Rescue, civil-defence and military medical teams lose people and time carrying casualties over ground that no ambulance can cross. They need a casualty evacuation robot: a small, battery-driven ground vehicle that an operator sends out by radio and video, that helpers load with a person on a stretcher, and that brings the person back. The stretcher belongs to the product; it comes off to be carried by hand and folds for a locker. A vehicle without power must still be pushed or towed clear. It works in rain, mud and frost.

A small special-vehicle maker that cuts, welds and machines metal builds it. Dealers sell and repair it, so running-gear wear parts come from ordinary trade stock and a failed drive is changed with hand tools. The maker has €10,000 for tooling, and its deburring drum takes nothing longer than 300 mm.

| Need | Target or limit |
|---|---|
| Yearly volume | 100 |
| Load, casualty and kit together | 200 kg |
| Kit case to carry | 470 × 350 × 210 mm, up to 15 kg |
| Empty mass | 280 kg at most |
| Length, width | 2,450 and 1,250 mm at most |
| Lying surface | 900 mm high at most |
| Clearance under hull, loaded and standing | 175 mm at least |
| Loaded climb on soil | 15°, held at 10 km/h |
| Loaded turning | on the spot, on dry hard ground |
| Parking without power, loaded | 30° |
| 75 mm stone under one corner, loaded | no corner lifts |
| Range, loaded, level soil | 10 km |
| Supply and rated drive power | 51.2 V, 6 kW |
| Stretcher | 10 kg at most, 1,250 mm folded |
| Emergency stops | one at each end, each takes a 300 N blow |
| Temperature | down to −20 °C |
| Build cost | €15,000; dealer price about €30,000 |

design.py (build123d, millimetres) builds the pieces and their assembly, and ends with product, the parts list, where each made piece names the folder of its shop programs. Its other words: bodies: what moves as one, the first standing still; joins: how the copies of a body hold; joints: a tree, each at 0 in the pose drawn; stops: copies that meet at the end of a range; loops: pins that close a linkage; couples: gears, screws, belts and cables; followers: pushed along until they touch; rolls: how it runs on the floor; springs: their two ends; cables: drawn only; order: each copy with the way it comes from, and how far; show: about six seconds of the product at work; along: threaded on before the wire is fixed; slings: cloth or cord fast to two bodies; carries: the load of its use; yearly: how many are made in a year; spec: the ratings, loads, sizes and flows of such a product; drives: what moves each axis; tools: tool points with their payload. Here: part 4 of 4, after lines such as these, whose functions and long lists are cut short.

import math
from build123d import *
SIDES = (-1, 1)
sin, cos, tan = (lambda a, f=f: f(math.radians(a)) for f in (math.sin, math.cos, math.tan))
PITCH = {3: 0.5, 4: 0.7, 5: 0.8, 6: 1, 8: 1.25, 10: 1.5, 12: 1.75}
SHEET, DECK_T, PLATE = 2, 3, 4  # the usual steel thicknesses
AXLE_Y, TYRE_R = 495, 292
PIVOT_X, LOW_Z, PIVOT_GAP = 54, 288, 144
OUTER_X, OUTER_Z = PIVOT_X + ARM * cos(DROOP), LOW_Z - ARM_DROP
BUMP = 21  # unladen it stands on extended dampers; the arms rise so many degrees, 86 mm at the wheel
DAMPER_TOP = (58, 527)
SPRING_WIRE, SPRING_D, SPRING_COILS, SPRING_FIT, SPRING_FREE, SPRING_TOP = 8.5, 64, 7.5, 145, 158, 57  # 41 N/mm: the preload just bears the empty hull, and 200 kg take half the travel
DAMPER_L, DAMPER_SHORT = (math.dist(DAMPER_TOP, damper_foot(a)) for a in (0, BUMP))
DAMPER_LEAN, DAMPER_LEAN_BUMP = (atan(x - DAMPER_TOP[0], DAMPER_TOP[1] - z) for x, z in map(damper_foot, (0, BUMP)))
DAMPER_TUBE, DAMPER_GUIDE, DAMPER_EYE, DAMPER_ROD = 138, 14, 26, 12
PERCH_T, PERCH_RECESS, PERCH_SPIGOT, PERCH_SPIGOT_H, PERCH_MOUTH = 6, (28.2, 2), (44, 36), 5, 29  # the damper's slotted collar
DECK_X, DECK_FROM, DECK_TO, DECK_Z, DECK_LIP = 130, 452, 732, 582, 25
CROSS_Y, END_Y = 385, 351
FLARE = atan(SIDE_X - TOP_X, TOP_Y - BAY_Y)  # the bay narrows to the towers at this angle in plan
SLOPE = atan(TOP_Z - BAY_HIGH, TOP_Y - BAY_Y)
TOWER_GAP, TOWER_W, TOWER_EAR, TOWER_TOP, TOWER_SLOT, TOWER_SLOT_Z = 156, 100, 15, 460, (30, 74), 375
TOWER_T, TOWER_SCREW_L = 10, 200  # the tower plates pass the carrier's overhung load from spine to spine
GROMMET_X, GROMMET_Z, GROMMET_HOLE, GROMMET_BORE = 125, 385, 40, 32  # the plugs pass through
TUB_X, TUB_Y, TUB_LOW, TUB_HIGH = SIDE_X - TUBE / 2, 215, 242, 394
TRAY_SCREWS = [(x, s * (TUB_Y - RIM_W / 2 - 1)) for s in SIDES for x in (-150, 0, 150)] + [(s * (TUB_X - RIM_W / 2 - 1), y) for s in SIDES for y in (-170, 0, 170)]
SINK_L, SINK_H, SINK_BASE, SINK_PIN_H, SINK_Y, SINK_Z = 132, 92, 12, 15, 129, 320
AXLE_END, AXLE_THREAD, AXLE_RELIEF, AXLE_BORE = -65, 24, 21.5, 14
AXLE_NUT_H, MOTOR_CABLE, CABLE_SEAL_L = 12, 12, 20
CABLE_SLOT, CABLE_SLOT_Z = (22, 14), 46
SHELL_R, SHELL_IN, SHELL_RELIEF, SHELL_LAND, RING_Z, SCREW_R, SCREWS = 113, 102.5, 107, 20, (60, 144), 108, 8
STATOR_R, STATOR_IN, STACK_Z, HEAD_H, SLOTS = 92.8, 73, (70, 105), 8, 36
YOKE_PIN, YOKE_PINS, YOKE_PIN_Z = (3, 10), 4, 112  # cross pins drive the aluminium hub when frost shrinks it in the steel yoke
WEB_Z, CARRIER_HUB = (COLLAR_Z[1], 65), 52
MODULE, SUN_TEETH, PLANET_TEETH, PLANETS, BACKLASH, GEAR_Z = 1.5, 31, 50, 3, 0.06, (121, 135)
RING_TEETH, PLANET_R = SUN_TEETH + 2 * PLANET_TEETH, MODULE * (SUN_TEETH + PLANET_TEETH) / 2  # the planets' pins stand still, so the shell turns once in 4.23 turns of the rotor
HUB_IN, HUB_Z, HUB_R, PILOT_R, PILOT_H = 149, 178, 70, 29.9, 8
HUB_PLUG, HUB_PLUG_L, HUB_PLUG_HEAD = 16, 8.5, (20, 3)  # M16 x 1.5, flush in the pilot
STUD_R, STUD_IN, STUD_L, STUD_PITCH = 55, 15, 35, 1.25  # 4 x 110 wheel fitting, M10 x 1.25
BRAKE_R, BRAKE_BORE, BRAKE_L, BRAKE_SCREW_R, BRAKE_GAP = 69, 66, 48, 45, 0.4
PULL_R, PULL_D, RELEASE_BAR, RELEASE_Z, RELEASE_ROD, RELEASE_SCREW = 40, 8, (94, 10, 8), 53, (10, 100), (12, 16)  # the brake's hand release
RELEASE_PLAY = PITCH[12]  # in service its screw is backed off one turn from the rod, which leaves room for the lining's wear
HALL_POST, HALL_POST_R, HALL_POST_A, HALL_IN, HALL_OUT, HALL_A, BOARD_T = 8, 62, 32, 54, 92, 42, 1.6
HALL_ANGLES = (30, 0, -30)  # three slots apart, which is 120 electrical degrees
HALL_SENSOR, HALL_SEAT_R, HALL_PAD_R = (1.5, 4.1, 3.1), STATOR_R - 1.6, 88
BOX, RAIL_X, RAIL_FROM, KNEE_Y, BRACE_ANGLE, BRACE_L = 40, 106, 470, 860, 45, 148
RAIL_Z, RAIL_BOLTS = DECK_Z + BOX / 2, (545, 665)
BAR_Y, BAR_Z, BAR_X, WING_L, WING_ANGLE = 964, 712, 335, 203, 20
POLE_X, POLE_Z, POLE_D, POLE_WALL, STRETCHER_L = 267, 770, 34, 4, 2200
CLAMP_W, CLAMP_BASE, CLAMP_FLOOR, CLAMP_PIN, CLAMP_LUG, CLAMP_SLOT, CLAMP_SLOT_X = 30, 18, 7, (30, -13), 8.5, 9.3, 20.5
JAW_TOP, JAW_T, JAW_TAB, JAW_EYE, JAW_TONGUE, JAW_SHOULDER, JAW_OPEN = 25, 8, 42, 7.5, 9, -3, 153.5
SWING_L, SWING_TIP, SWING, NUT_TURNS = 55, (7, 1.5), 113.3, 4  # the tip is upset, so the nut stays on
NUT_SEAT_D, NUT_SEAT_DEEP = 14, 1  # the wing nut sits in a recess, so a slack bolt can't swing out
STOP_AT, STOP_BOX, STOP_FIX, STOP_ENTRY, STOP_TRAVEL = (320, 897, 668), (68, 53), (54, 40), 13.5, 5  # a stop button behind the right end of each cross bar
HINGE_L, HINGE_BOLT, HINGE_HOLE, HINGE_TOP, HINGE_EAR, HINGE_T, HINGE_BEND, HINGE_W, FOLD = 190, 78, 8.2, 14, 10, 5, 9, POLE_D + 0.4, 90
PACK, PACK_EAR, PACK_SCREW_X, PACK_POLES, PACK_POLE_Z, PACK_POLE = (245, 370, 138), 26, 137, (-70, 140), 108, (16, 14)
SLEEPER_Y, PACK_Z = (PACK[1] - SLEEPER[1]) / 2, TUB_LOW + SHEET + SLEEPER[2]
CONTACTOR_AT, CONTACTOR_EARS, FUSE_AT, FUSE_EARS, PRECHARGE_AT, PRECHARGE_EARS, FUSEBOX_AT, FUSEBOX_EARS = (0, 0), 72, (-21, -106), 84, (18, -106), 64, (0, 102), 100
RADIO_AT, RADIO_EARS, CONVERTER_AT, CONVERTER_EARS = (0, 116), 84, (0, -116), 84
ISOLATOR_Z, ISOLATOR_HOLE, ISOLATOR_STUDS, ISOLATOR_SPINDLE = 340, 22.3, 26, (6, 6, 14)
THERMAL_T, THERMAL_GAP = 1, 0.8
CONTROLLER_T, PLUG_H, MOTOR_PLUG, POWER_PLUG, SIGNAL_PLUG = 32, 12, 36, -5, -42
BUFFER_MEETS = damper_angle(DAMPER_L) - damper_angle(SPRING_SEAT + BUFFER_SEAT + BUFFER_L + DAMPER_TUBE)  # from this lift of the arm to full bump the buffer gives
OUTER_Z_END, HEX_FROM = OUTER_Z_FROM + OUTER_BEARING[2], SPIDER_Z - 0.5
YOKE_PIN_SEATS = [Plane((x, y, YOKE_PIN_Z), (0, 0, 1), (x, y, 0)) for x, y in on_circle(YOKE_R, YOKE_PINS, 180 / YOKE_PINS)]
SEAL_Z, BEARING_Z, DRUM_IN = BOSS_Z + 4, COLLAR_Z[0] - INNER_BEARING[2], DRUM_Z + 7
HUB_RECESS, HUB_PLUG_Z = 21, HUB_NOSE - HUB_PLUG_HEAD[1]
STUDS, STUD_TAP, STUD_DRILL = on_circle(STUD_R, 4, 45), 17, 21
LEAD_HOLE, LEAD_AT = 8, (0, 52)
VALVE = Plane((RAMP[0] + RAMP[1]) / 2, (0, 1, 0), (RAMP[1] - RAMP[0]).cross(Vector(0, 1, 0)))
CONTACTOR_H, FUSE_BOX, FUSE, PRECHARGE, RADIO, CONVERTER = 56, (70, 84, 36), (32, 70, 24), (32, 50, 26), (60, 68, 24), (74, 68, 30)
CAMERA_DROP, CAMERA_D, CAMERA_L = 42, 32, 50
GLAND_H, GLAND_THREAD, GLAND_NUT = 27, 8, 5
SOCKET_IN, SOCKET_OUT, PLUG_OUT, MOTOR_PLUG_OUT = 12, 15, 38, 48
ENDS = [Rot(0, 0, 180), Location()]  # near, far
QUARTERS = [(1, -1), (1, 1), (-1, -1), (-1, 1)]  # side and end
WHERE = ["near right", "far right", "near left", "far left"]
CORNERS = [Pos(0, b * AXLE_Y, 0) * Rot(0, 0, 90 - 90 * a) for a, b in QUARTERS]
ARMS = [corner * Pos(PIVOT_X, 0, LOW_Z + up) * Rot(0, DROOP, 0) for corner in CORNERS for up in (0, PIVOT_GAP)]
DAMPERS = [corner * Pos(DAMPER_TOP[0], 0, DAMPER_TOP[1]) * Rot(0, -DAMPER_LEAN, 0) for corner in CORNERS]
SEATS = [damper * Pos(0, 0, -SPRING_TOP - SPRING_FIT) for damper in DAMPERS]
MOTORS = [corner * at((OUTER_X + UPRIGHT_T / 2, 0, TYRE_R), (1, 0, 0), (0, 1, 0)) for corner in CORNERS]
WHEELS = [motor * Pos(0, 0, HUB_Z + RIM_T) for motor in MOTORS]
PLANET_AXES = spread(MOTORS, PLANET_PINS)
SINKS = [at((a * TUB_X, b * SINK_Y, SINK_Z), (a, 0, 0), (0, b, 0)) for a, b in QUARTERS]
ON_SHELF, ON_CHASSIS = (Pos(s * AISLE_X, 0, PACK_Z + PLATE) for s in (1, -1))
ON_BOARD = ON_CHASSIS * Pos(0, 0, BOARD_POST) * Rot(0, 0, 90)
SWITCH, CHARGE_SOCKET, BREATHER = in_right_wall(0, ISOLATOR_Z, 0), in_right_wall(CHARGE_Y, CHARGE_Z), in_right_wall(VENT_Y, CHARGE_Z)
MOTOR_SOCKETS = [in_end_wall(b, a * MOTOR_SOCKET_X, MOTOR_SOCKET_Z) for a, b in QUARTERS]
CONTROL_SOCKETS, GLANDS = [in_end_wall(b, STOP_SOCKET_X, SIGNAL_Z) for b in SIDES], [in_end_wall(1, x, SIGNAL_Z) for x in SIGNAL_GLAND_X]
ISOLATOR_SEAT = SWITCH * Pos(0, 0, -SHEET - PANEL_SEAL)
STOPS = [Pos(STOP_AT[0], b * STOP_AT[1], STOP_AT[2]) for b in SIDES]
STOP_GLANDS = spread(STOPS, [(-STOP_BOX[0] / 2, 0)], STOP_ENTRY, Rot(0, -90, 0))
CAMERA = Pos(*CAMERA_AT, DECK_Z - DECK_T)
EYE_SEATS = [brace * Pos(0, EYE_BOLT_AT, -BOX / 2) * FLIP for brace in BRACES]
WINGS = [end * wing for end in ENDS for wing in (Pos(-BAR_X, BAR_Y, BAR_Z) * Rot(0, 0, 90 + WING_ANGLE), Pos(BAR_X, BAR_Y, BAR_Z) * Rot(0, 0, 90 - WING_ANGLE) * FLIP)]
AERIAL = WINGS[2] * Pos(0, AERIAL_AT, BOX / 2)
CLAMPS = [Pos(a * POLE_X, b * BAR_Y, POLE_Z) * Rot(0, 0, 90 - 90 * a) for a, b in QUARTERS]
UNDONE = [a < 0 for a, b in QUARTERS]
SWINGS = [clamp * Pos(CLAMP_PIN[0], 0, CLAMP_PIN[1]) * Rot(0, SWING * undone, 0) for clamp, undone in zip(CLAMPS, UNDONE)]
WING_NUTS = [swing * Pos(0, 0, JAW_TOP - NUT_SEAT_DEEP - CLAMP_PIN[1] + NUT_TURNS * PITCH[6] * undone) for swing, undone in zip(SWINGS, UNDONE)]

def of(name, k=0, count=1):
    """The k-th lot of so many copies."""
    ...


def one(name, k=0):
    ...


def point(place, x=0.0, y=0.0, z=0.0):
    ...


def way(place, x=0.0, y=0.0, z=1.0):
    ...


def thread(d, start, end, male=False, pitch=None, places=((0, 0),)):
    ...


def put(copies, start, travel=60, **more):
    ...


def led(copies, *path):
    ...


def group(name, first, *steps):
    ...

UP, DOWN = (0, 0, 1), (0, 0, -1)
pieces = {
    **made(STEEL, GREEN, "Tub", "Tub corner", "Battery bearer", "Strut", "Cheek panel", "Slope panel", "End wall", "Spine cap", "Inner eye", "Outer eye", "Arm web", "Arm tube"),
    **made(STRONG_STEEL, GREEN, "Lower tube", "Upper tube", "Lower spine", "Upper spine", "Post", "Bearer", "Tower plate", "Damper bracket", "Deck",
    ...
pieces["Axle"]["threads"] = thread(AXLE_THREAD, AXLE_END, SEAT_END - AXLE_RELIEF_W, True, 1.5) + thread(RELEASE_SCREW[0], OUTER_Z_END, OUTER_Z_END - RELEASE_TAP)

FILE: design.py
pieces["Hub cover"]["threads"] = thread(10, HUB_Z, HUB_Z - STUD_TAP, pitch=STUD_PITCH, places=STUDS) + thread(HUB_PLUG, HUB_PLUG_Z, HUB_PLUG_Z - HUB_PLUG_L, pitch=1.5)

bodies = {"frame": []}
joins, joints, loops, couples, followers, stops, springs, drives, cables = ([] for _ in range(9))
join = lambda how, first, *others: joins.extend([first, other, how] for other in others)


def cable(d, *through, finish="black rubber"):
    """through: body, place, then a point and the way ahead, both in that place."""
    cables.append({"d": d, "finish": finish, "through": [[body, point(place, *p), way(place, *ahead)] for body, place, p, ahead in through]})


def lead(d, *through, place=Location(), body="frame", finish="black rubber"):
    cable(d, *[(body, place, p, ahead) for p, ahead in through], finish=finish)


# The welded frame
join("weld", "Tub rim-1", *of("Tub corner", 0, 4))
join("weld", "Tub-1", "Tub rim-1", *of("Tub corner", 0, 4), *of("Battery bearer", 0, 2), *of("Lower tube", 0, 2), *of("Upper tube", 0, 2), *of("Slope panel", 0, 2))
for k in range(4):
    side, end = divmod(k, 2)
    join("weld", one("Strut", k), one("Lower tube", side), one("Upper tube", side), one("Cheek panel", k), one("End wall", end))
    join("press", one("Upper tube", side), one("Tube plug", k))
    join("weld", one("Lower tube", side), one("Cheek panel", k), one("Lower spine", end))
    join("weld", one("Upper tube", side), one("Cheek panel", k), one("Slope panel", end), one("Deck", end))
for end in range(2):
    join("weld", one("Lower spine", end), one("End wall", end), one("Spine cap", 2 * end), *of("Tower plate", end, 2))
    join("weld", one("Upper spine", end), one("End wall", end), one("Spine cap", 2 * end + 1), one("Post", end), *of("Tower plate", end, 2), *of("Damper bracket", end, 2))
    join("weld", one("Deck", end), one("Post", end), one("Bearer", end), *of("Damper bracket", end, 2))
    join("weld", one("Post", end), one("Bearer", end))
    join("weld", one("Cross bar", end), one("Stop bracket", end))
    for k in (2 * end, 2 * end + 1):
        join("weld", one("Rail", k), one("Tie", end), one("Brace", k), *of("Crush tube", k, 2))
        join("weld", one("Brace", k), one("Eye boss", k))
        join("weld", one("Cross bar", end), one("Brace", k), one("Wing", k), one("Crush tube", 8 + k))

X, Y = (1, 0, 0), (0, 1, 0)
against = lambda v: [-c for c in v]
order = [
    {"put": of("Lower tube", 0, 2)},
    put(of("Lower spine", 0, 2), DOWN),
    put(of("Strut", 0, 4), UP),
    put(of("End wall", 0, 2), UP, 220),
    *[put(plate, way(ENDS[end], *Y), 260) for end in range(2) for plate in of("Tower plate", end, 2)],
    put(of("Upper spine", 0, 2), UP),
    *[put(of("Spine cap", end, 2), way(ENDS[end], *Y)) for end in range(2)],
    put(of("Post", 0, 2), UP),
    put(of("Bearer", 0, 2), UP),
    put(of("Damper bracket", 0, 4), UP, 120),
    put(of("Upper tube", 0, 2), UP, 220),
    *[put(one("Cheek panel", k), (a * cos(FLARE), b * sin(FLARE), 0)) for k, (a, b) in enumerate(QUARTERS)],
    *[put(one("Slope panel", end), way(ENDS[end] * Rot(SLOPE, 0, 0)), 200) for end in range(2)],
    group("tub", "Tub-1", put(of("Tub corner", 0, 4), UP, 160), put(of("Battery bearer", 0, 2), UP, 160), put("Tub rim-1", UP)),
    put("@tub", UP, 360),
    put(of("Deck", 0, 2), UP),
    *[put(one("Tube plug", k), (0, b, 0), 14) for k, (a, b) in enumerate(QUARTERS)],
]

# The hull's electrics
LIFT_OUT = (0, 0, 360)
from_below = lambda copy, place: led(copy, [reach * c for reach, c in zip((40, 25, 0), way(place))], (0, 0, -150))  # past the lower tubes
FITTINGS = [*zip(of("Motor socket", 0, 4), of("Motor socket nut", 0, 4), MOTOR_SOCKETS), *zip(of("Gland", 0, 2), of("Gland nut", 0, 2), GLANDS),
            *zip([*of("Control socket", 0, 2), "Charge socket-1", "Breather-1"], of("Socket nut", 0, 4), [*CONTROL_SOCKETS, CHARGE_SOCKET, BREATHER])]
for (fitting, its_nut, place), seal in zip(FITTINGS, of("Motor socket seal", 0, 4) + of("Panel seal", 0, 6)):
    order += [from_below(seal, place), from_below(fitting, place), led(its_nut, [-50 * c for c in way(place)], LIFT_OUT)]
for k, ((a, b), sink) in enumerate(zip(QUARTERS, SINKS)):
    order += [group(f"controller {k + 1}", one("Motor controller", k), put(one("Thermal pad", k), way(sink))),
              led(f"@controller {k + 1}", (-60 * a, 0, 0), (0, -30 * b, 0), LIFT_OUT), put(one("Heat sink", k), way(sink)), put(of("Sink screw", k, 4), way(sink))]
order += [
    *[put(of("Grommet", end, 3), way(ENDS[end], *Y), 12) for end in range(2)],
    *[led(copy, (-60, 0, 0), LIFT_OUT) for copy in ("Isolator seal-1", "Isolator-1")], put("Isolator nut-1", X), put("Isolator knob-1", X),
    group("chassis", "Chassis plate-1",
          put(of("Board standoff", 0, 4), UP), put("Control board-1", UP), put(of("Board screw", 0, 4), UP), put(["Radio-1", "Converter-1"], UP), put(of("Unit screw", 0, 4), UP)),
    group("switchgear", "Shelf-1", put(["Contactor-1", "Main fuse-1", "Precharge-1", "Fuse box-1"], UP), put(of("Unit screw", 0, 12)[4:], UP)),
    led("@chassis", (0, 0, 1), (60, 0, 0), LIFT_OUT), led("@switchgear", (0, 0, 1), (-60, 0, 0), LIFT_OUT), put(of("Plate screw", 0, 8), UP, 360),
    put("Battery-1", UP, 360), put(of("Battery screw", 0, 4), UP, 360),
    put("Camera-1", DOWN, 80), put(of("Unit screw", 6, 2), UP),
]

# The four corners
RELEASE_TURN = 360 * (RELEASE_PLAY + BRAKE_GAP) / PITCH[12]
for k, ((a, b), where, corner, motor, damper) in enumerate(zip(QUARTERS, WHERE, CORNERS, MOTORS, DAMPERS)):
    lower, upper, upright, tube, rod, wheel = (f"{where} {link}" for link in ("lower arm", "upper arm", "upright", "damper", "damper rod", "wheel"))
    out, inward, to_end, to_middle, lift = (a, 0, 0), (-a, 0, 0), (0, b, 0), (0, -b, 0), (0, -a, 0)
    n = lambda name: one(name, k)
    pivot_set = lambda screw_name, lot, i: [one(screw_name, 2 * k + i), one("Pivot washer", 8 * lot + 2 * k + i), one("Pivot nut", 8 * lot + 2 * k + i)]
    bolt_up = lambda parts, length, run=16: [put(parts[1], to_end, 20), put(parts[0], to_end, length + 10), put(parts[2], to_middle, run)]
    arm_steps = []
    for i, name in enumerate((lower, upper)):
        j, arm = 2 * k + i, ARMS[2 * k + i]
        legs, eyes, bushes, plate = of("Arm leg", j, 2), of("Inner eye", j, 2), of("Bush", j, 4), n("Arm web" if i else "Arm seat")
        extra = [] if i else [n("Arm tube"), *of("Damper lug", k, 2)]
        bodies[name] = [*legs, *eyes, one("Outer eye", j), plate, *extra, *bushes]
        for s, leg, inner in zip(SIDES, legs, eyes):
            join("weld", leg, inner, one("Outer eye", j), plate)
        join("press", one("Outer eye", j), *bushes[2:])
        joins += [[inner, bush, "press"] for inner, bush in zip(eyes, bushes)]
        steps = [put(legs, way(arm, -1, 0, 0)), put(eyes, way(arm, -1, 0, 0)), put(plate, way(arm))]
        if extra:
            join("weld", extra[0], *eyes)
            join("weld", plate, *extra[1:])
            steps += [put(extra[0], way(arm, -1, 0, 0)), put(extra[1:], way(arm))]
        steps += [put(bushes[0::2], lift), put(bushes[1::2], against(lift)), put([one("Inner sleeve", j), one("Outer sleeve", j)], to_end, 170)]
        arm_steps.append(group(name, one("Outer eye", j), *steps))
    bodies[lower] += pivot_set("Damper screw", 2, 1)
    bodies[tube], bodies[rod] = [n("Damper body"), n("Spring")], [n("Damper rod"), n("Damper buffer"), n("Damper collar")]
    rotor, armature, release = (f"{where} {link}" for link in ("rotor", "brake armature", "release screw"))
    planets = [f"{where} planet {i + 1}" for i in range(PLANETS)]
    gears, pins, shims, inner_rings, outer_rings = (of(f"Planet {part}", k, PLANETS) for part in ("gear", "pin", "shim", "bearing inner ring", "bearing outer ring"))
    rotor_rings, yoke_pins = [of(f"Rotor bearing {side} ring", k, 2) for side in ("inner", "outer")], of("Yoke pin", k, YOKE_PINS)
    bodies[upright] = [*map(n, ("Upright", "Axle", "Upright key", "Carrier key", "Axle washer", "Cable seal", "Stator carrier", "Stator", "Brake body", "Hall board",
                                "Rotor sleeve", "Planet carrier", "Shim", "Inboard bearing inner ring", "Outboard bearing inner ring")),
                       *rotor_rings[0], *pins, *shims, *inner_rings, *of("Outer sleeve", k, 2), *pivot_set("Outer pivot screw", 1, 0), *pivot_set("Outer pivot screw", 1, 1),
                       *of("Axle nut", k, 2), *of("Winding", k, 2), *of("Hall sensor", k, 3), *of("Brake screw", k, 3), *of("Hall standoff", k, 2), *of("Hall screw", k, 2)]
    bodies[wheel] = [*map(n, ("Gear shell", "Inner cover", "Hub cover", "Hub plug", "Shaft seal", "Inboard bearing outer ring", "Outboard bearing outer ring", "Outer rim", "Inner rim", "Valve", "Tyre")),
                     *of("O-ring", k, 2), *of("Cover screw", k, 2 * SCREWS), *of("Wheel stud", k, 4), *of("Wheel nut", k, 4)]
    bodies[rotor] = [*map(n, ("Rotor hub", "Magnet ring", "Sun gear", "Brake disc")), *rotor_rings[1], *yoke_pins]
    bodies[armature], bodies[release] = [*map(n, ("Brake armature", "Release bar", "Release rod")), *of("Bar screw", k, 2)], [n("Release screw")]
    join("press", n("Axle"), n("Stator carrier"), n("Upright key"), n("Carrier key"), n("Cable seal"))  # P9 keyways
    join("press", n("Planet carrier"), *pins)
    join("press", n("Rotor hub"), n("Magnet ring"), *rotor_rings[1], *yoke_pins)
    join("press", n("Magnet ring"), *yoke_pins)
    join("glue", n("Rotor hub"), n("Sun gear"))
    join("glue", n("Axle"), n("Planet carrier"))
    join("glue", n("Stator"), n("Stator carrier"), *of("Hall sensor", k, 3))
    join("press", n("Inner cover"), n("Inboard bearing outer ring"), n("Shaft seal"))
    join("press", n("Hub cover"), n("Outboard bearing outer ring"))
    join("weld", n("Outer rim"), n("Inner rim"))  # one airtight seam round the well
    join("press", n("Tyre"), n("Outer rim"), n("Inner rim"))
    join("snap", n("Valve"), n("Outer rim"))

    hinge = lambda name, on, x, z, **more: {"name": name, "type": "hinge", "on": on, "moves": name, "at": point(corner, x, 0, z), "axis": list(lift), **more}
    joints += [*[hinge(arm, "frame", PIVOT_X, z, range=[0, BUMP], holds_by="load") for arm, z in ((lower, LOW_Z), (upper, LOW_Z + PIVOT_GAP))],
               hinge(upright, lower, OUTER_X, OUTER_Z, range=[-BUMP, 0]), hinge(tube, "frame", *DAMPER_TOP, range=[0, DAMPER_LEAN_BUMP - DAMPER_LEAN]),
               {"name": rod, "type": "slide", "on": tube, "moves": rod, "at": point(damper, z=-DAMPER_TUBE), "axis": way(damper), "range": [0, DAMPER_L - DAMPER_SHORT]},
               {"name": wheel, "type": "hinge", "on": upright, "moves": wheel, "at": point(motor, z=HUB_Z), "axis": against(X)}]
    loops += [{"between": [upper, upright], "at": point(corner, OUTER_X, 0, OUTER_Z + PIVOT_GAP), "axis": list(lift)},
              {"between": [rod, lower], "at": point(damper, z=-DAMPER_L), "axis": list(lift)}]
    spins = lambda name, place: {"name": name, "type": "hinge", "on": upright, "moves": name, "at": point(place, z=GEAR_Z[0]), "axis": against(X)}
    for planet, gear, outer_ring, axis in zip(planets, gears, outer_rings, PLANET_AXES[PLANETS * k:]):
        bodies[planet] = [gear, outer_ring]
        join("press", gear, outer_ring)
        joints.append(spins(planet, axis))
        couples.append({"follows": planet, "drive": wheel, "ratio": RING_TEETH / PLANET_TEETH, "between": [gear, n("Gear shell")]})
    couples.append({"follows": rotor, "drive": planets[0], "ratio": -PLANET_TEETH / SUN_TEETH, "between": [n("Sun gear"), gears[0]]})
    joints += [spins(rotor, motor), {"name": armature, "type": "slide", "on": upright, "moves": armature, "at": point(motor, z=WEB_Z[1]), "axis": list(inward), "range": [0, BRAKE_GAP]},
               {"name": release, "type": "screw", "on": upright, "moves": release, "at": point(motor, z=OUTER_Z_END), "axis": list(inward), "pitch": PITCH[12], "range": [0, RELEASE_TURN]}]
    followers.append({"joint": armature, "between": [n("Release rod"), n("Release screw")], "pushed": True})
    stops += [{"joint": lower, "at": limit, "between": [n(part), n("Damper body")]} for limit, part in ((0, "Damper rod"), (BUFFER_MEETS, "Damper buffer"))]
    springs.append({"copy": n("Spring"), "from": [tube, point(damper, z=-SPRING_TOP)], "to": [rod, point(SEATS[k])]})
    # The rated torque holds to 715 degrees a second (13 km/h), where the motor gives its 1500 W, and falls beyond; the speed is the top speed, without load, at 51.2 V
    drives.append({"joint": wheel, "by": [n("Stator"), n("Magnet ring")], "rated": 120, "peak": 250, "speed": 1630, "brake": True})  # 0.42 N m/A, geared 4.23 to 1

    radial, cover_screws = way(motor, *X), of("Cover screw", k, 2 * SCREWS)
    order += [
        arm_steps[1], put(f"@{upper}", out, 120), *bolt_up(pivot_set("Inner pivot screw", 0, 1), TOWER_SCREW_L, 24),
        group(tube, [n("Damper body"), n("Damper rod"), n("Damper buffer")], put(n("Spring"), against(way(damper)), 220),
              led(n("Damper collar"), [(PERCH_RECESS[1] + 0.5) * c for c in way(damper)], [-60 * c for c in way(damper, *X)])),  # with the spring held back
        put(f"@{tube}", against(way(damper)), 300), *bolt_up(pivot_set("Damper screw", 2, 0), 45),
        arm_steps[0], put(f"@{lower}", DOWN, 120), *bolt_up(pivot_set("Inner pivot screw", 0, 0), TOWER_SCREW_L, 24), *bolt_up(pivot_set("Damper screw", 2, 1), 45),
        group(f"{where} stator", n("Stator carrier"), put([n("Stator"), *of("Winding", k, 2)], out, 80), put(of("Hall sensor", k, 3), inward, 20)),
        group(rotor, n("Rotor hub"), *[put(list(rings), inward) for rings in list(zip(*rotor_rings))[::-1]], put(n("Sun gear"), out), put(n("Magnet ring"), inward, 80),
              *[put(pin, way(motor * Location(seat)), 20) for pin, seat in zip(yoke_pins, YOKE_PIN_SEATS)]),
        *[group(planet, gear, put(list(rings), out)) for planet, gear, *rings in zip(planets, gears, inner_rings, outer_rings)],
        group(f"{where} planets", n("Planet carrier"), put(shims, inward), *[put(f"@{planet}", inward) for planet in planets], put(pins, inward)),
        group(f"{where} inner cover", n("Inner cover"), put(n("Shaft seal"), out, 70), put([n("Inboard bearing inner ring"), n("Inboard bearing outer ring")], out), put(of("O-ring", k, 2)[0], out, 20)),
        group(f"{where} hub cover", n("Hub cover"), put([n("Outboard bearing inner ring"), n("Outboard bearing outer ring")], inward), put(of("O-ring", k, 2)[1], inward, 20), put(of("Wheel stud", k, 4), out)),
        group(f"{where} motor", n("Axle"), put(n("Carrier key"), radial), put(f"@{where} stator", out, 130),
              put([n("Brake body"), n("Brake armature"), n("Brake disc")], out, 130), put(of("Brake screw", k, 3), inward),
              put(n("Release bar"), radial, 130), put(of("Bar screw", k, 2), inward), put(n("Release rod"), out, 130), put(n("Release screw"), out),
              put(of("Hall standoff", k, 2), inward), put(n("Hall board"), inward), put(of("Hall screw", k, 2), inward),
              put(f"@{rotor}", out, 120), put(n("Rotor sleeve"), out, 80), put(f"@{where} inner cover", inward, 140), put(n("Gear shell"), out, 130), put(cover_screws[:SCREWS], inward),
              put(f"@{where} planets", out), put(n("Shim"), out), put(f"@{where} hub cover", out), put(cover_screws[SCREWS:], out), put(n("Hub plug"), out),
              put(n("Upright key"), radial), put(n("Upright"), inward, 70), put(n("Axle washer"), inward), *[put(nut_name, inward) for nut_name in of("Axle nut", k, 2)],
              put(n("Cable seal"), inward, 30)),
        put(f"@{where} motor", out, 100), *bolt_up(pivot_set("Outer pivot screw", 1, 0), 80), *bolt_up(pivot_set("Outer pivot screw", 1, 1), 80),
        group(wheel, n("Outer rim"), put(n("Inner rim"), inward, 100), put(n("Valve"), against(way(WHEELS[k] * Location(VALVE))), 35), put(n("Tyre"), out, 200)),  # the tyre is levered over the flange
        put(f"@{wheel}", out, 140), put(of("Wheel nut", k, 4), out),
    ]

# Tray, case and carriers
OUTLETS, PLUGS = ([*of(f"Motor {part}", 0, 4), *of(f"Control {part}", 0, 2), last] for part, last in (("socket", "Charge socket-1"), ("plug", "Charge cap-1")))
joins += [[outlet, plug, "press"] for outlet, plug in zip(OUTLETS, PLUGS)]  # each is pushed on and latches
order += [
    *[from_below(plug, place) for plug, place in zip(PLUGS, [*MOTOR_SOCKETS, *CONTROL_SOCKETS, CHARGE_SOCKET])],
    put("Tray gasket-1", UP, 200), put(of("Gasket stop", 0, len(TRAY_SCREWS)), UP, 200), group("tray", "Tray-1", put(of("Foot cup", 0, 4), UP, 90)), put("@tray", UP, 240),
    put(of("Seal ring", 0, len(TRAY_SCREWS)) + of("Seal lip", 0, len(TRAY_SCREWS)), UP), put(of("Tray screw", 0, len(TRAY_SCREWS)), UP),
    group("case", ["Case base-1", "Case handle-1"], put("Case lid-1", UP), put(of("Case latch", 0, 2), against(X))), put("@case", UP, 240),
    *[{"put": [name, *of("Hook", k, 2)], "in_place": "tied"} for k, name in enumerate(("Far cord-1", "Near cord-1"))],
]
join("weld", "Tray-1", *of("Foot cup", 0, 4))
join("rests", "Case base-1", "Tray-1")  # its feet stand in the cups, and the cords hold it down
join("press", "Isolator-1", "Isolator knob-1")
join("linked", "Tray-1", *of("Hook", 0, 4))
for end, place in enumerate(ENDS):
    order += [group(f"carrier {end + 1}", one("Tie", end), put(of("Rail", end, 2), UP), put(of("Brace", end, 2), way(place, *Y)), put(one("Cross bar", end), UP),
                    *[put(one("Wing", j), way(WINGS[j], *Y)) for j in (2 * end, 2 * end + 1)], put(of("Crush tube", end, 4) + of("Crush tube", 4 + end, 2), UP),
                    put(of("Eye boss", end, 2), way(EYE_SEATS[2 * end])), put(one("Stop bracket", end), DOWN)),
              put(f"@carrier {end + 1}", UP), put(of("Rail washer", end, 4), UP), put(of("Rail bolt", end, 4), UP, 80), put(of("Deck backing", end, 2), DOWN, 35), put(of("Rail nut", end, 4), DOWN, 35),
              put([one(part, end) for part in ("Stop box", "Stop button body", "Stop button head")], UP), put(of("Stop screw", end, 2), DOWN), put(one("Gland", 2 + end), against(X), 20)]
    button = f"{('near', 'far')[end]} stop button"
    bodies[button] = of("Stop button head", end)
    joints.append({"name": button, "type": "slide", "on": "frame", "moves": button, "at": point(STOPS[end], z=STOP_BOX[1]), "axis": DOWN, "range": [0, STOP_TRAVEL]})
join("magnet", "Aerial-1", "Wing-3")
order += [put(of("Eye bolt", 0, 2), way(EYE_SEATS[0]), 30), put(of("Saddle", 0, 4), UP), put(of("Saddle bolt", 0, 4), UP, 100), put(of("Saddle nut", 0, 4), DOWN)]

# Stretcher and clamps
POLES_OF = [one("Far pole" if b > 0 else "Near pole", (a + 1) // 2) for a, b in QUARTERS]
order += [
    *[group(f"pole {k + 1}", POLES_OF[k], put(one("Pole plug", k), (0, -b, 0), 110)) for k, (a, b) in enumerate(QUARTERS)],
    group("stretcher", "Bed-1", put(of("Bed hem", 0, 2), UP), *[{"put": [f"@pole {k + 1}"], "along": "Bed-1"} for k in range(4)], put(of("Pole hinge", 0, 2), DOWN),
          *[step for s in range(2) for step in (put(of("Pole screw", s, 2), (SIDES[s], 0, 0)), put(of("Hinge nut", s, 2), (-SIDES[s], 0, 0), 20))],
          put(of("Spreader", 0, 2) + of("Foot spacer", 0, 4), DOWN), put(of("Foot", 0, 4), DOWN), put(of("Spreader screw", 0, 8), UP, 70),
          *[led(of("Pole nut", s, 2) + of("Pole nut", 2 + s, 2), (0, 0, -15), (60 * SIDES[s], 0, 0)) for s in range(2)],
          put(of("Grip", 0, 4)[0::2], against(Y), 120), put(of("Grip", 0, 4)[1::2], Y, 120), put(of("Grip rivet", 0, 4), DOWN, 20), {"put": ["Tie strap-1"], "in_place": "tied"}),
    put("@stretcher", UP, 360),
]
for end, half in enumerate(("stretcher", "far half")):
    bodies[half] = [*POLES_OF[end::2], one("Spreader", end), *of("Spreader screw", end, 4), *of("Pole nut", end, 4),
                    *[copy for part in ("Pole plug", "Foot", "Foot spacer", "Grip", "Grip rivet") for copy in of(part, 0, 4)[end::2]]]
bodies["stretcher"] += ["Bed-1", *of("Bed hem", 0, 2), "Tie strap-1"]
bodies["pole hinges"] = [*of("Pole hinge", 0, 2), *of("Pole screw", 0, 4), *of("Hinge nut", 0, 4)]
opened, taken_off = {}, {"stretcher": 1200}
joints.append({"name": "stretcher", "type": "slide", "on": "frame", "moves": "stretcher", "at": [0, 0, POLE_Z], "axis": UP, "range": [0, taken_off["stretcher"]], "loose": True, "after": opened})
stops.append({"joint": "stretcher", "at": 0, "between": [POLES_OF[0], "Saddle-1"]})
for end, (on, moves) in enumerate((("stretcher", "pole hinges"), ("pole hinges", "far half"))):
    joints.append({"name": moves, "type": "hinge", "on": on, "moves": moves, "at": [0, SIDES[end] * HINGE_BOLT, POLE_Z], "axis": against(X), "range": [0, FOLD], "holds_by": "hand", "after": taken_off})
    stops += [{"joint": moves, "at": limit, "between": [POLES_OF[end], "Pole hinge-2"]} for limit in (0, FOLD)]
join("sew", "Bed-1", *of("Bed hem", 0, 2))
join("tie", "Tie strap-1", "Spreader-1")  # closed by hook and loop
for k, ((a, b), where, clamp) in enumerate(zip(QUARTERS, WHERE, CLAMPS)):
    jaw, bolt, wing_nut = (f"{where} {link}" for link in ("jaw", "swing bolt", "wing nut"))
    bodies |= {jaw: of("Jaw", k), bolt: of("Swing bolt", k), wing_nut: of("Wing nut", k)}
    join("press", one("Saddle", k), *of("Clamp pin", k, 2))
    join("press", POLES_OF[k], one("Grip", k))
    join("glue", POLES_OF[k], one("Pole plug", k))
    join("crimp", POLES_OF[k], one("Grip rivet", k))
    swung, screwed = ([0, travel] if UNDONE[k] else [-travel, 0] for travel in (SWING, 360 * NUT_TURNS))  # undone, done up
    slackened = {} if UNDONE[k] else {wing_nut: screwed[0]}
    freed = {} if UNDONE[k] else {**slackened, bolt: swung[0]}
    opened |= {**freed, jaw: JAW_OPEN}
    joints += [{"name": jaw, "type": "hinge", "on": "frame", "moves": jaw, "at": point(clamp, -CLAMP_PIN[0], 0, CLAMP_PIN[1]), "axis": [0, -a, 0], "range": [0, JAW_OPEN], "holds_by": "hand", "after": freed},
               {"name": bolt, "type": "hinge", "on": "frame", "moves": bolt, "at": point(SWINGS[k]), "axis": [0, -a, 0], "range": swung, "holds_by": "hand", "after": slackened},
               {"name": wing_nut, "type": "screw", "on": bolt, "moves": wing_nut, "at": point(WING_NUTS[k]), "axis": against(way(SWINGS[k])), "pitch": PITCH[6], "range": screwed, "after": {bolt: swung[1]}}]
    stops += [{"joint": jaw, "at": 0, "between": [one("Jaw", k), POLES_OF[k]]}, {"joint": jaw, "at": JAW_OPEN, "between": [one("Jaw", k), one("Cross bar", k % 2)]},
              {"joint": bolt, "at": swung[0], "between": [one("Wing nut", k), one("Cross bar", k % 2)]}, {"joint": bolt, "at": swung[1], "between": [one("Swing bolt", k), one("Jaw", k)]},
              {"joint": wing_nut, "at": screwed[1], "between": [one("Wing nut", k), one("Jaw", k)]}]
    order += [put(one("Jaw", k), UP), led([one("Swing bolt", k), one("Wing nut", k)], (0, 0, 2 * NUT_SEAT_DEEP), (40 * a, 0, 0)), put(of("Clamp pin", k, 2), (0, b, 0), 40)]
order.append(put("Aerial-1", UP))

# Electrics
#   51.2 V, 200 A peak   battery (its own protection board) - isolator - 200 A fuse - contactor - fuse box, and back to the battery's minus; 25 mm2 leads on studs
#   51.2 V, 1 A          precharge module, across the contactor: it fills the controllers through 47 ohms, and they report 90% over CAN before the contactor closes
#   51.2 V, 60 A each    fuse box - four motor controllers (100 V parts); 2 x 10 mm2
#   55.2 V, 20 A         charge socket - 25 A tap of the fuse block, and the battery's minus; 4 mm2. Charging ends there, which leaves room for what braking gives back
#   24 V, 10 A           10 A tap of the fuse block - converter, minus from the fuse box; on to control board J1, which feeds brakes, coils, radio and camera
#   Each wheel motor     its controller, 70 A rated and 150 A peak, by a motor socket in the tub's wall; one cable of 3 x 8 mm2 PTFE phases, six Hall and thermistor cores and the brake pair
#   Each Hall board      its three sensors; 5 V and three inputs of its controller, in the motor cable
#   Each brake           control board J2 to J5 (1.7 A outputs, one pin-out), with CAN in the signal cable, then on in the motor cable; a dual TVS diode guards CAN at each plug
#   Both coils           of contactor and precharge: control board J10
#   Stop buttons         in series, by the control sockets to J6 and J9, which are unlike plugs: they feed both coils and the brakes' relay, so the drives drop out and the brakes close
#   Radio                control board J7 (24 V, serial port); coaxial cable to the aerial; the camera's cable brings video and takes 24 V
RED, NX, NY = "red rubber", (-1, 0, 0), (0, -1, 0)
SOCKETS = {"J1": (-12, 31), "J2": (-52, -15), "J3": (52, -15), "J4": (-52, 15), "J5": (52, 15), "J6": (44, 32), "J7": (34, -31), "J9": (32, 32), "J10": (-34, -32)}  # on the control board
socket = lambda name: point(ON_BOARD, *SOCKETS[name], BOARD_T + 10)
on_shelf, on_chassis = (lambda unit, x, y, z, plate=plate: point(plate, unit[0] + x, unit[1] + y, z) for plate in (ON_SHELF, ON_CHASSIS))
PLUG_X, GAP_Y = TUB_X - SHEET - THERMAL_GAP - CONTROLLER_T - PLUG_H, (PACK[1] / 2 + TUB_Y - SHEET) / 2
round_pack = lambda a, b, z: [((s * a * (PACK[0] / 2 - 15), b * GAP_Y, z), (a, 0, 0)) for s in SIDES]  # toward side a, behind the battery's end b

for k, ((a, b), where, motor, outlet) in enumerate(zip(QUARTERS, WHERE, MOTORS, MOTOR_SOCKETS)):
    upright, world, out, home = f"{where} upright", Location(), (a, 0, 0), (0, -b, 0)
    plug = lambda u: ((a * PLUG_X, b * (SINK_Y + u), SINK_Z), out)
    cable(MOTOR_CABLE, (upright, motor, (0, 0, BEARING_Z), DOWN), (upright, motor, (0, 0, AXLE_END), DOWN), (upright, world, (a * 200, b * (AXLE_Y - 50), TYRE_R + 18), (-0.25 * a, -b, 0.5)),
          ("frame", world, (a * GROMMET_X, b * (END_Y + 4), GROMMET_Z), home), ("frame", world, (a * GROMMET_X, b * (END_Y - 2), GROMMET_Z), (0, -b, -0.3)), ("frame", outlet, (0, 0, MOTOR_PLUG_OUT), DOWN))
    lead(MOTOR_CABLE, (point(outlet, z=-SOCKET_IN), home), plug(MOTOR_PLUG))
    for u, turn, colour in ((-4.3, 235, "yellow"), (0, 205, "green"), (4.3, 125, "blue")):  # the phases
        side = 1 if turn < 180 else -1
        lead(4.6, ((0, u / 2, BEARING_Z), UP), ((-14, u, RELEASE_Z - 11.5), NX), ((-32, 11 * side + u, CABLE_SLOT_Z), (-1, side, 0.3)), ((62 * cos(turn), 62 * sin(turn), CABLE_SLOT_Z), (cos(turn), sin(turn), 0)),
             ((84 * cos(turn), 84 * sin(turn), STACK_Z[0] - HEAD_H), UP), place=motor, body=upright, finish=f"{colour} rubber")
    lead(3, ((4, -2, BEARING_Z), UP), ((16, -3, RELEASE_Z - 11), X), ((36, -11, RELEASE_Z - 10), X), ((HALL_IN + 4, 0, WEB_Z[0] - HALL_POST - BOARD_T - 3), X), place=motor, body=upright)
    for turn in HALL_ANGLES:  # each sensor's three legs, sleeved, between two coil heads
        lead(1.2, ((HALL_PAD_R, 0, WEB_Z[0] - HALL_POST), UP), ((HALL_SEAT_R + 0.7, 0, STACK_Z[0]), UP), place=motor * Rot(0, 0, turn), body=upright, finish="white rubber")
    lead(2.5, ((4, 2, BEARING_Z), UP), ((16, 3, RELEASE_Z - 11), X), ((28, 18, RELEASE_Z - 9), Y), ((*LEAD_AT, WEB_Z[0] - 2), UP), ((*LEAD_AT, WEB_Z[1]), UP), place=motor, body=upright, finish=RED)
    from_box = lambda x, y, *ahead: (on_shelf(FUSEBOX_AT, x, y, FUSE_BOX[2]), ahead)
    feed = {(1, -1): [from_box(-26, -30, 0, -0.5, 1), ((135, -30, 335), NY)], (1, 1): [from_box(-24, 10, 0, 0.3, 1)],
            (-1, -1): [from_box(-26, 32, 0, 0.3, 1), *round_pack(-1, 1, 380), ((-140, 120, 380), NY), ((-140, -40, 370), NY)],
            (-1, 1): [from_box(-14, 32, 0, 0.3, 1), *round_pack(-1, 1, 366), ((-145, 165, 345), (0, -1, -0.5))]}
    lead(10, *feed[a, b], plug(POWER_PLUG))
    lead(6, (socket(f"J{k + 2}"), UP), *[((-135, b * 150, 345), (0, b, 0)), *round_pack(1, b, 350), ((150, b * 130, 340), home)] * (a > 0), plug(SIGNAL_PLUG))

battery_pole = lambda i: (PACK[0] / 2 + PACK_POLE[1], PACK_POLES[i], PACK_Z + PACK_POLE_Z)
isolator_stud = lambda s: point(ISOLATOR_SEAT, -4, s * ISOLATOR_STUDS / 2, -40)
fuse_stud, contactor_stud = (lambda s: on_shelf(FUSE_AT, 0, 25 * s, FUSE[2] + 14)), (lambda s: on_shelf(CONTACTOR_AT, 0, 18 * s, CONTACTOR_H + 9))
box_stud = lambda s: on_shelf(FUSEBOX_AT, 0, 22 * s, FUSE_BOX[2] + 16)
lead(10, (battery_pole(0), X), (isolator_stud(1), Y), finish=RED)
lead(10, (isolator_stud(-1), NY), (fuse_stud(1), (-0.6, -0.6, -1)), finish=RED)
lead(10, (fuse_stud(-1), (0, 0.3, 1)), (contactor_stud(-1), (0.2, 1, -0.3)), finish=RED)
lead(10, (contactor_stud(1), Y), (box_stud(-1), (0, 1, -0.6)), finish=RED)
lead(10, (battery_pole(1), X), (box_stud(1), DOWN))
lead(3, (contactor_stud(-1), (0.6, -1, 0)), (on_shelf(PRECHARGE_AT, -6, 15, PRECHARGE[2]), DOWN), finish=RED)
lead(3, (contactor_stud(1), (1, 0, 0.5)), ((190, -30, 335), NY), (on_shelf(PRECHARGE_AT, 6, 15, PRECHARGE[2]), DOWN), finish=RED)
lead(4, (on_shelf(FUSE_AT, 9, 8, FUSE[2]), UP), ((185, -58, 298), (1, 0.8, -0.2)), (point(CHARGE_SOCKET, -3, 0, -SOCKET_IN), X), finish=RED)
lead(4, (box_stud(1), (0.5, -0.5, 1)), ((203, 40, 305), NY), ((205, -10, 292), NY), (point(CHARGE_SOCKET, 3, 0, -SOCKET_IN), X))
to_converter = lambda x, y: (on_chassis(CONVERTER_AT, x, y, CONVERTER[2]), DOWN)
lead(3, (on_shelf(FUSE_AT, -9, -8, FUSE[2]), UP), *round_pack(-1, -1, 366), to_converter(24, -20), finish=RED)
lead(3, (box_stud(1), (-0.5, 0.5, 1)), *round_pack(-1, 1, 358), ((-130, 100, 358), NY), ((-132, -70, 345), NY), to_converter(24, 0))
lead(6, (on_chassis(CONVERTER_AT, -16, 20, CONVERTER[2]), UP), (socket("J1"), DOWN))
lead(4, (socket("J10"), UP), ((-131, -150, 372), NY), *round_pack(1, -1, 376), ((165, -150, 350), (0.3, 1, -0.6)), (on_shelf(PRECHARGE_AT, 0, -15, PRECHARGE[2]), DOWN))
lead(3, (on_shelf(PRECHARGE_AT, -9, 0, PRECHARGE[2]), UP), (on_shelf(CONTACTOR_AT, -16, -16, CONTACTOR_H), DOWN))
lead(5, (on_chassis(RADIO_AT, 15, -20, RADIO[2]), UP), (socket("J7"), DOWN))
down_the_spine = lambda b, x, z: [((x, b * y, GROMMET_Z + z), (0, b, 0)) for y in (END_Y - 6, AXLE_Y, AXLE_Y + TOWER_GAP / 2 + 10)]
for b, name, outlet, gland in zip(SIDES, ("J9", "J6"), CONTROL_SOCKETS, STOP_GLANDS):
    ahead = (0, b, 0)
    lead(5, (socket(name), UP), ((-186, b * 120, 302), ahead), (point(outlet, z=-SOCKET_IN), ahead))
    lead(6, (point(outlet, z=PLUG_OUT), ahead), ((-110, b * 300, 300), (1, 0.2 * b, 0.5)), *down_the_spine(b, 4, -8), ((62, b * 640, 420), (0.7, b, 0.7)), ((102, b * DECK_TO, 520), (0.3, b, 0.8)),
         ((131, b * KNEE_Y, RAIL_Z - 12), (0.1, 0.8 * b, 1)), ((190, b * STOP_AT[1], 672), (1, 0, 0.4)), (point(gland, z=GLAND_H), X))
to_far_end = lambda s, gland: [(on_chassis(RADIO_AT, 12 + 12 * s, 10, RADIO[2]), (0, 0.6, 1)), (point(gland, z=-GLAND_THREAD - 2), Y), (point(gland, z=GLAND_H), Y), *down_the_spine(1, 4 * s, 0)]
lead(7, *to_far_end(1, GLANDS[0]), ((52, 632, 470), UP), (point(CAMERA, 0, -CAMERA_L / 2, -CAMERA_DROP), Y))
lead(7, *to_far_end(-1, GLANDS[1]), ((-50, 640, 440), (-0.2, 0.7, 1)), ((-70, DECK_TO, 540), (-0.5, 1, 0.5)), ((-131, KNEE_Y, RAIL_Z - 12), (0, 1, 0.8)), ((-175, BAR_Y - BOX / 2 - 4.5, BAR_Z - 6), NX), ((-270, BAR_Y - BOX / 2 - 6, BAR_Z + 4), (-1, 0, 0.2)), ((-315, BAR_Y - BOX / 2 - 4, BAR_Z + 25), (-1, 0.2, 0.15)),
     (point(AERIAL, -12, -22, 4.5), way(AERIAL, 0.4, 1, 0)))

on_left = lambda link, value: {f"{where} {link}": value for where, undone in zip(WHERE, UNDONE) if undone}
product = {
    "name": "Casualty evacuation stretcher UGV",
    "yearly": 100,
    "pieces": pieces,
    "bodies": bodies,
    "joins": joins,
    "joints": joints,
    "loops": loops,
    "couples": couples,
    "followers": followers,
    "slings": [["Bed-1", "stretcher", "far half"]],
    "stops": stops,
    "springs": springs,
    "drives": drives,
    "rolls": {"along": [0, 1, 0], "wheels": [[f"{where} wheel", one("Tyre", k)] for k, where in enumerate(WHERE)]},
    "tools": [{"on": "Bed-1", "at": [0, 0, POLE_Z + POLE_D / 2], "payload_kg": 200}],
    "carries": [{"on": ["Bed-1"], "newtons": 1960}],  # a casualty with kit, 200 kg
    "cables": cables,
    "order": order,
    "show": [{"move": on_left("swing bolt", SWING), "seconds": 0.8},
             {"move": on_left("wing nut", 360 * NUT_TURNS), "seconds": 0.8},
             {"move": {"roll": 500}, "seconds": 1.2},
             {"move": {"roll": 800, "far left lower arm": 15}, "seconds": 0.6},
             {"move": {"roll": 1100, "far left lower arm": 0, "far right lower arm": 15}, "seconds": 0.6},
             {"move": {"roll": 1400, "far right lower arm": 0, "near left lower arm": 15}, "seconds": 0.6},
             {"move": {"roll": 1700, "near left lower arm": 0, "near right lower arm": 15}, "seconds": 0.6},
             {"move": {"roll": 2000, "near right lower arm": 0}, "seconds": 0.8}],
    "spec": {"size": [1115, 2200, None], "grams": 253000,
             "volts": 51.2, "watts": 6000},
}
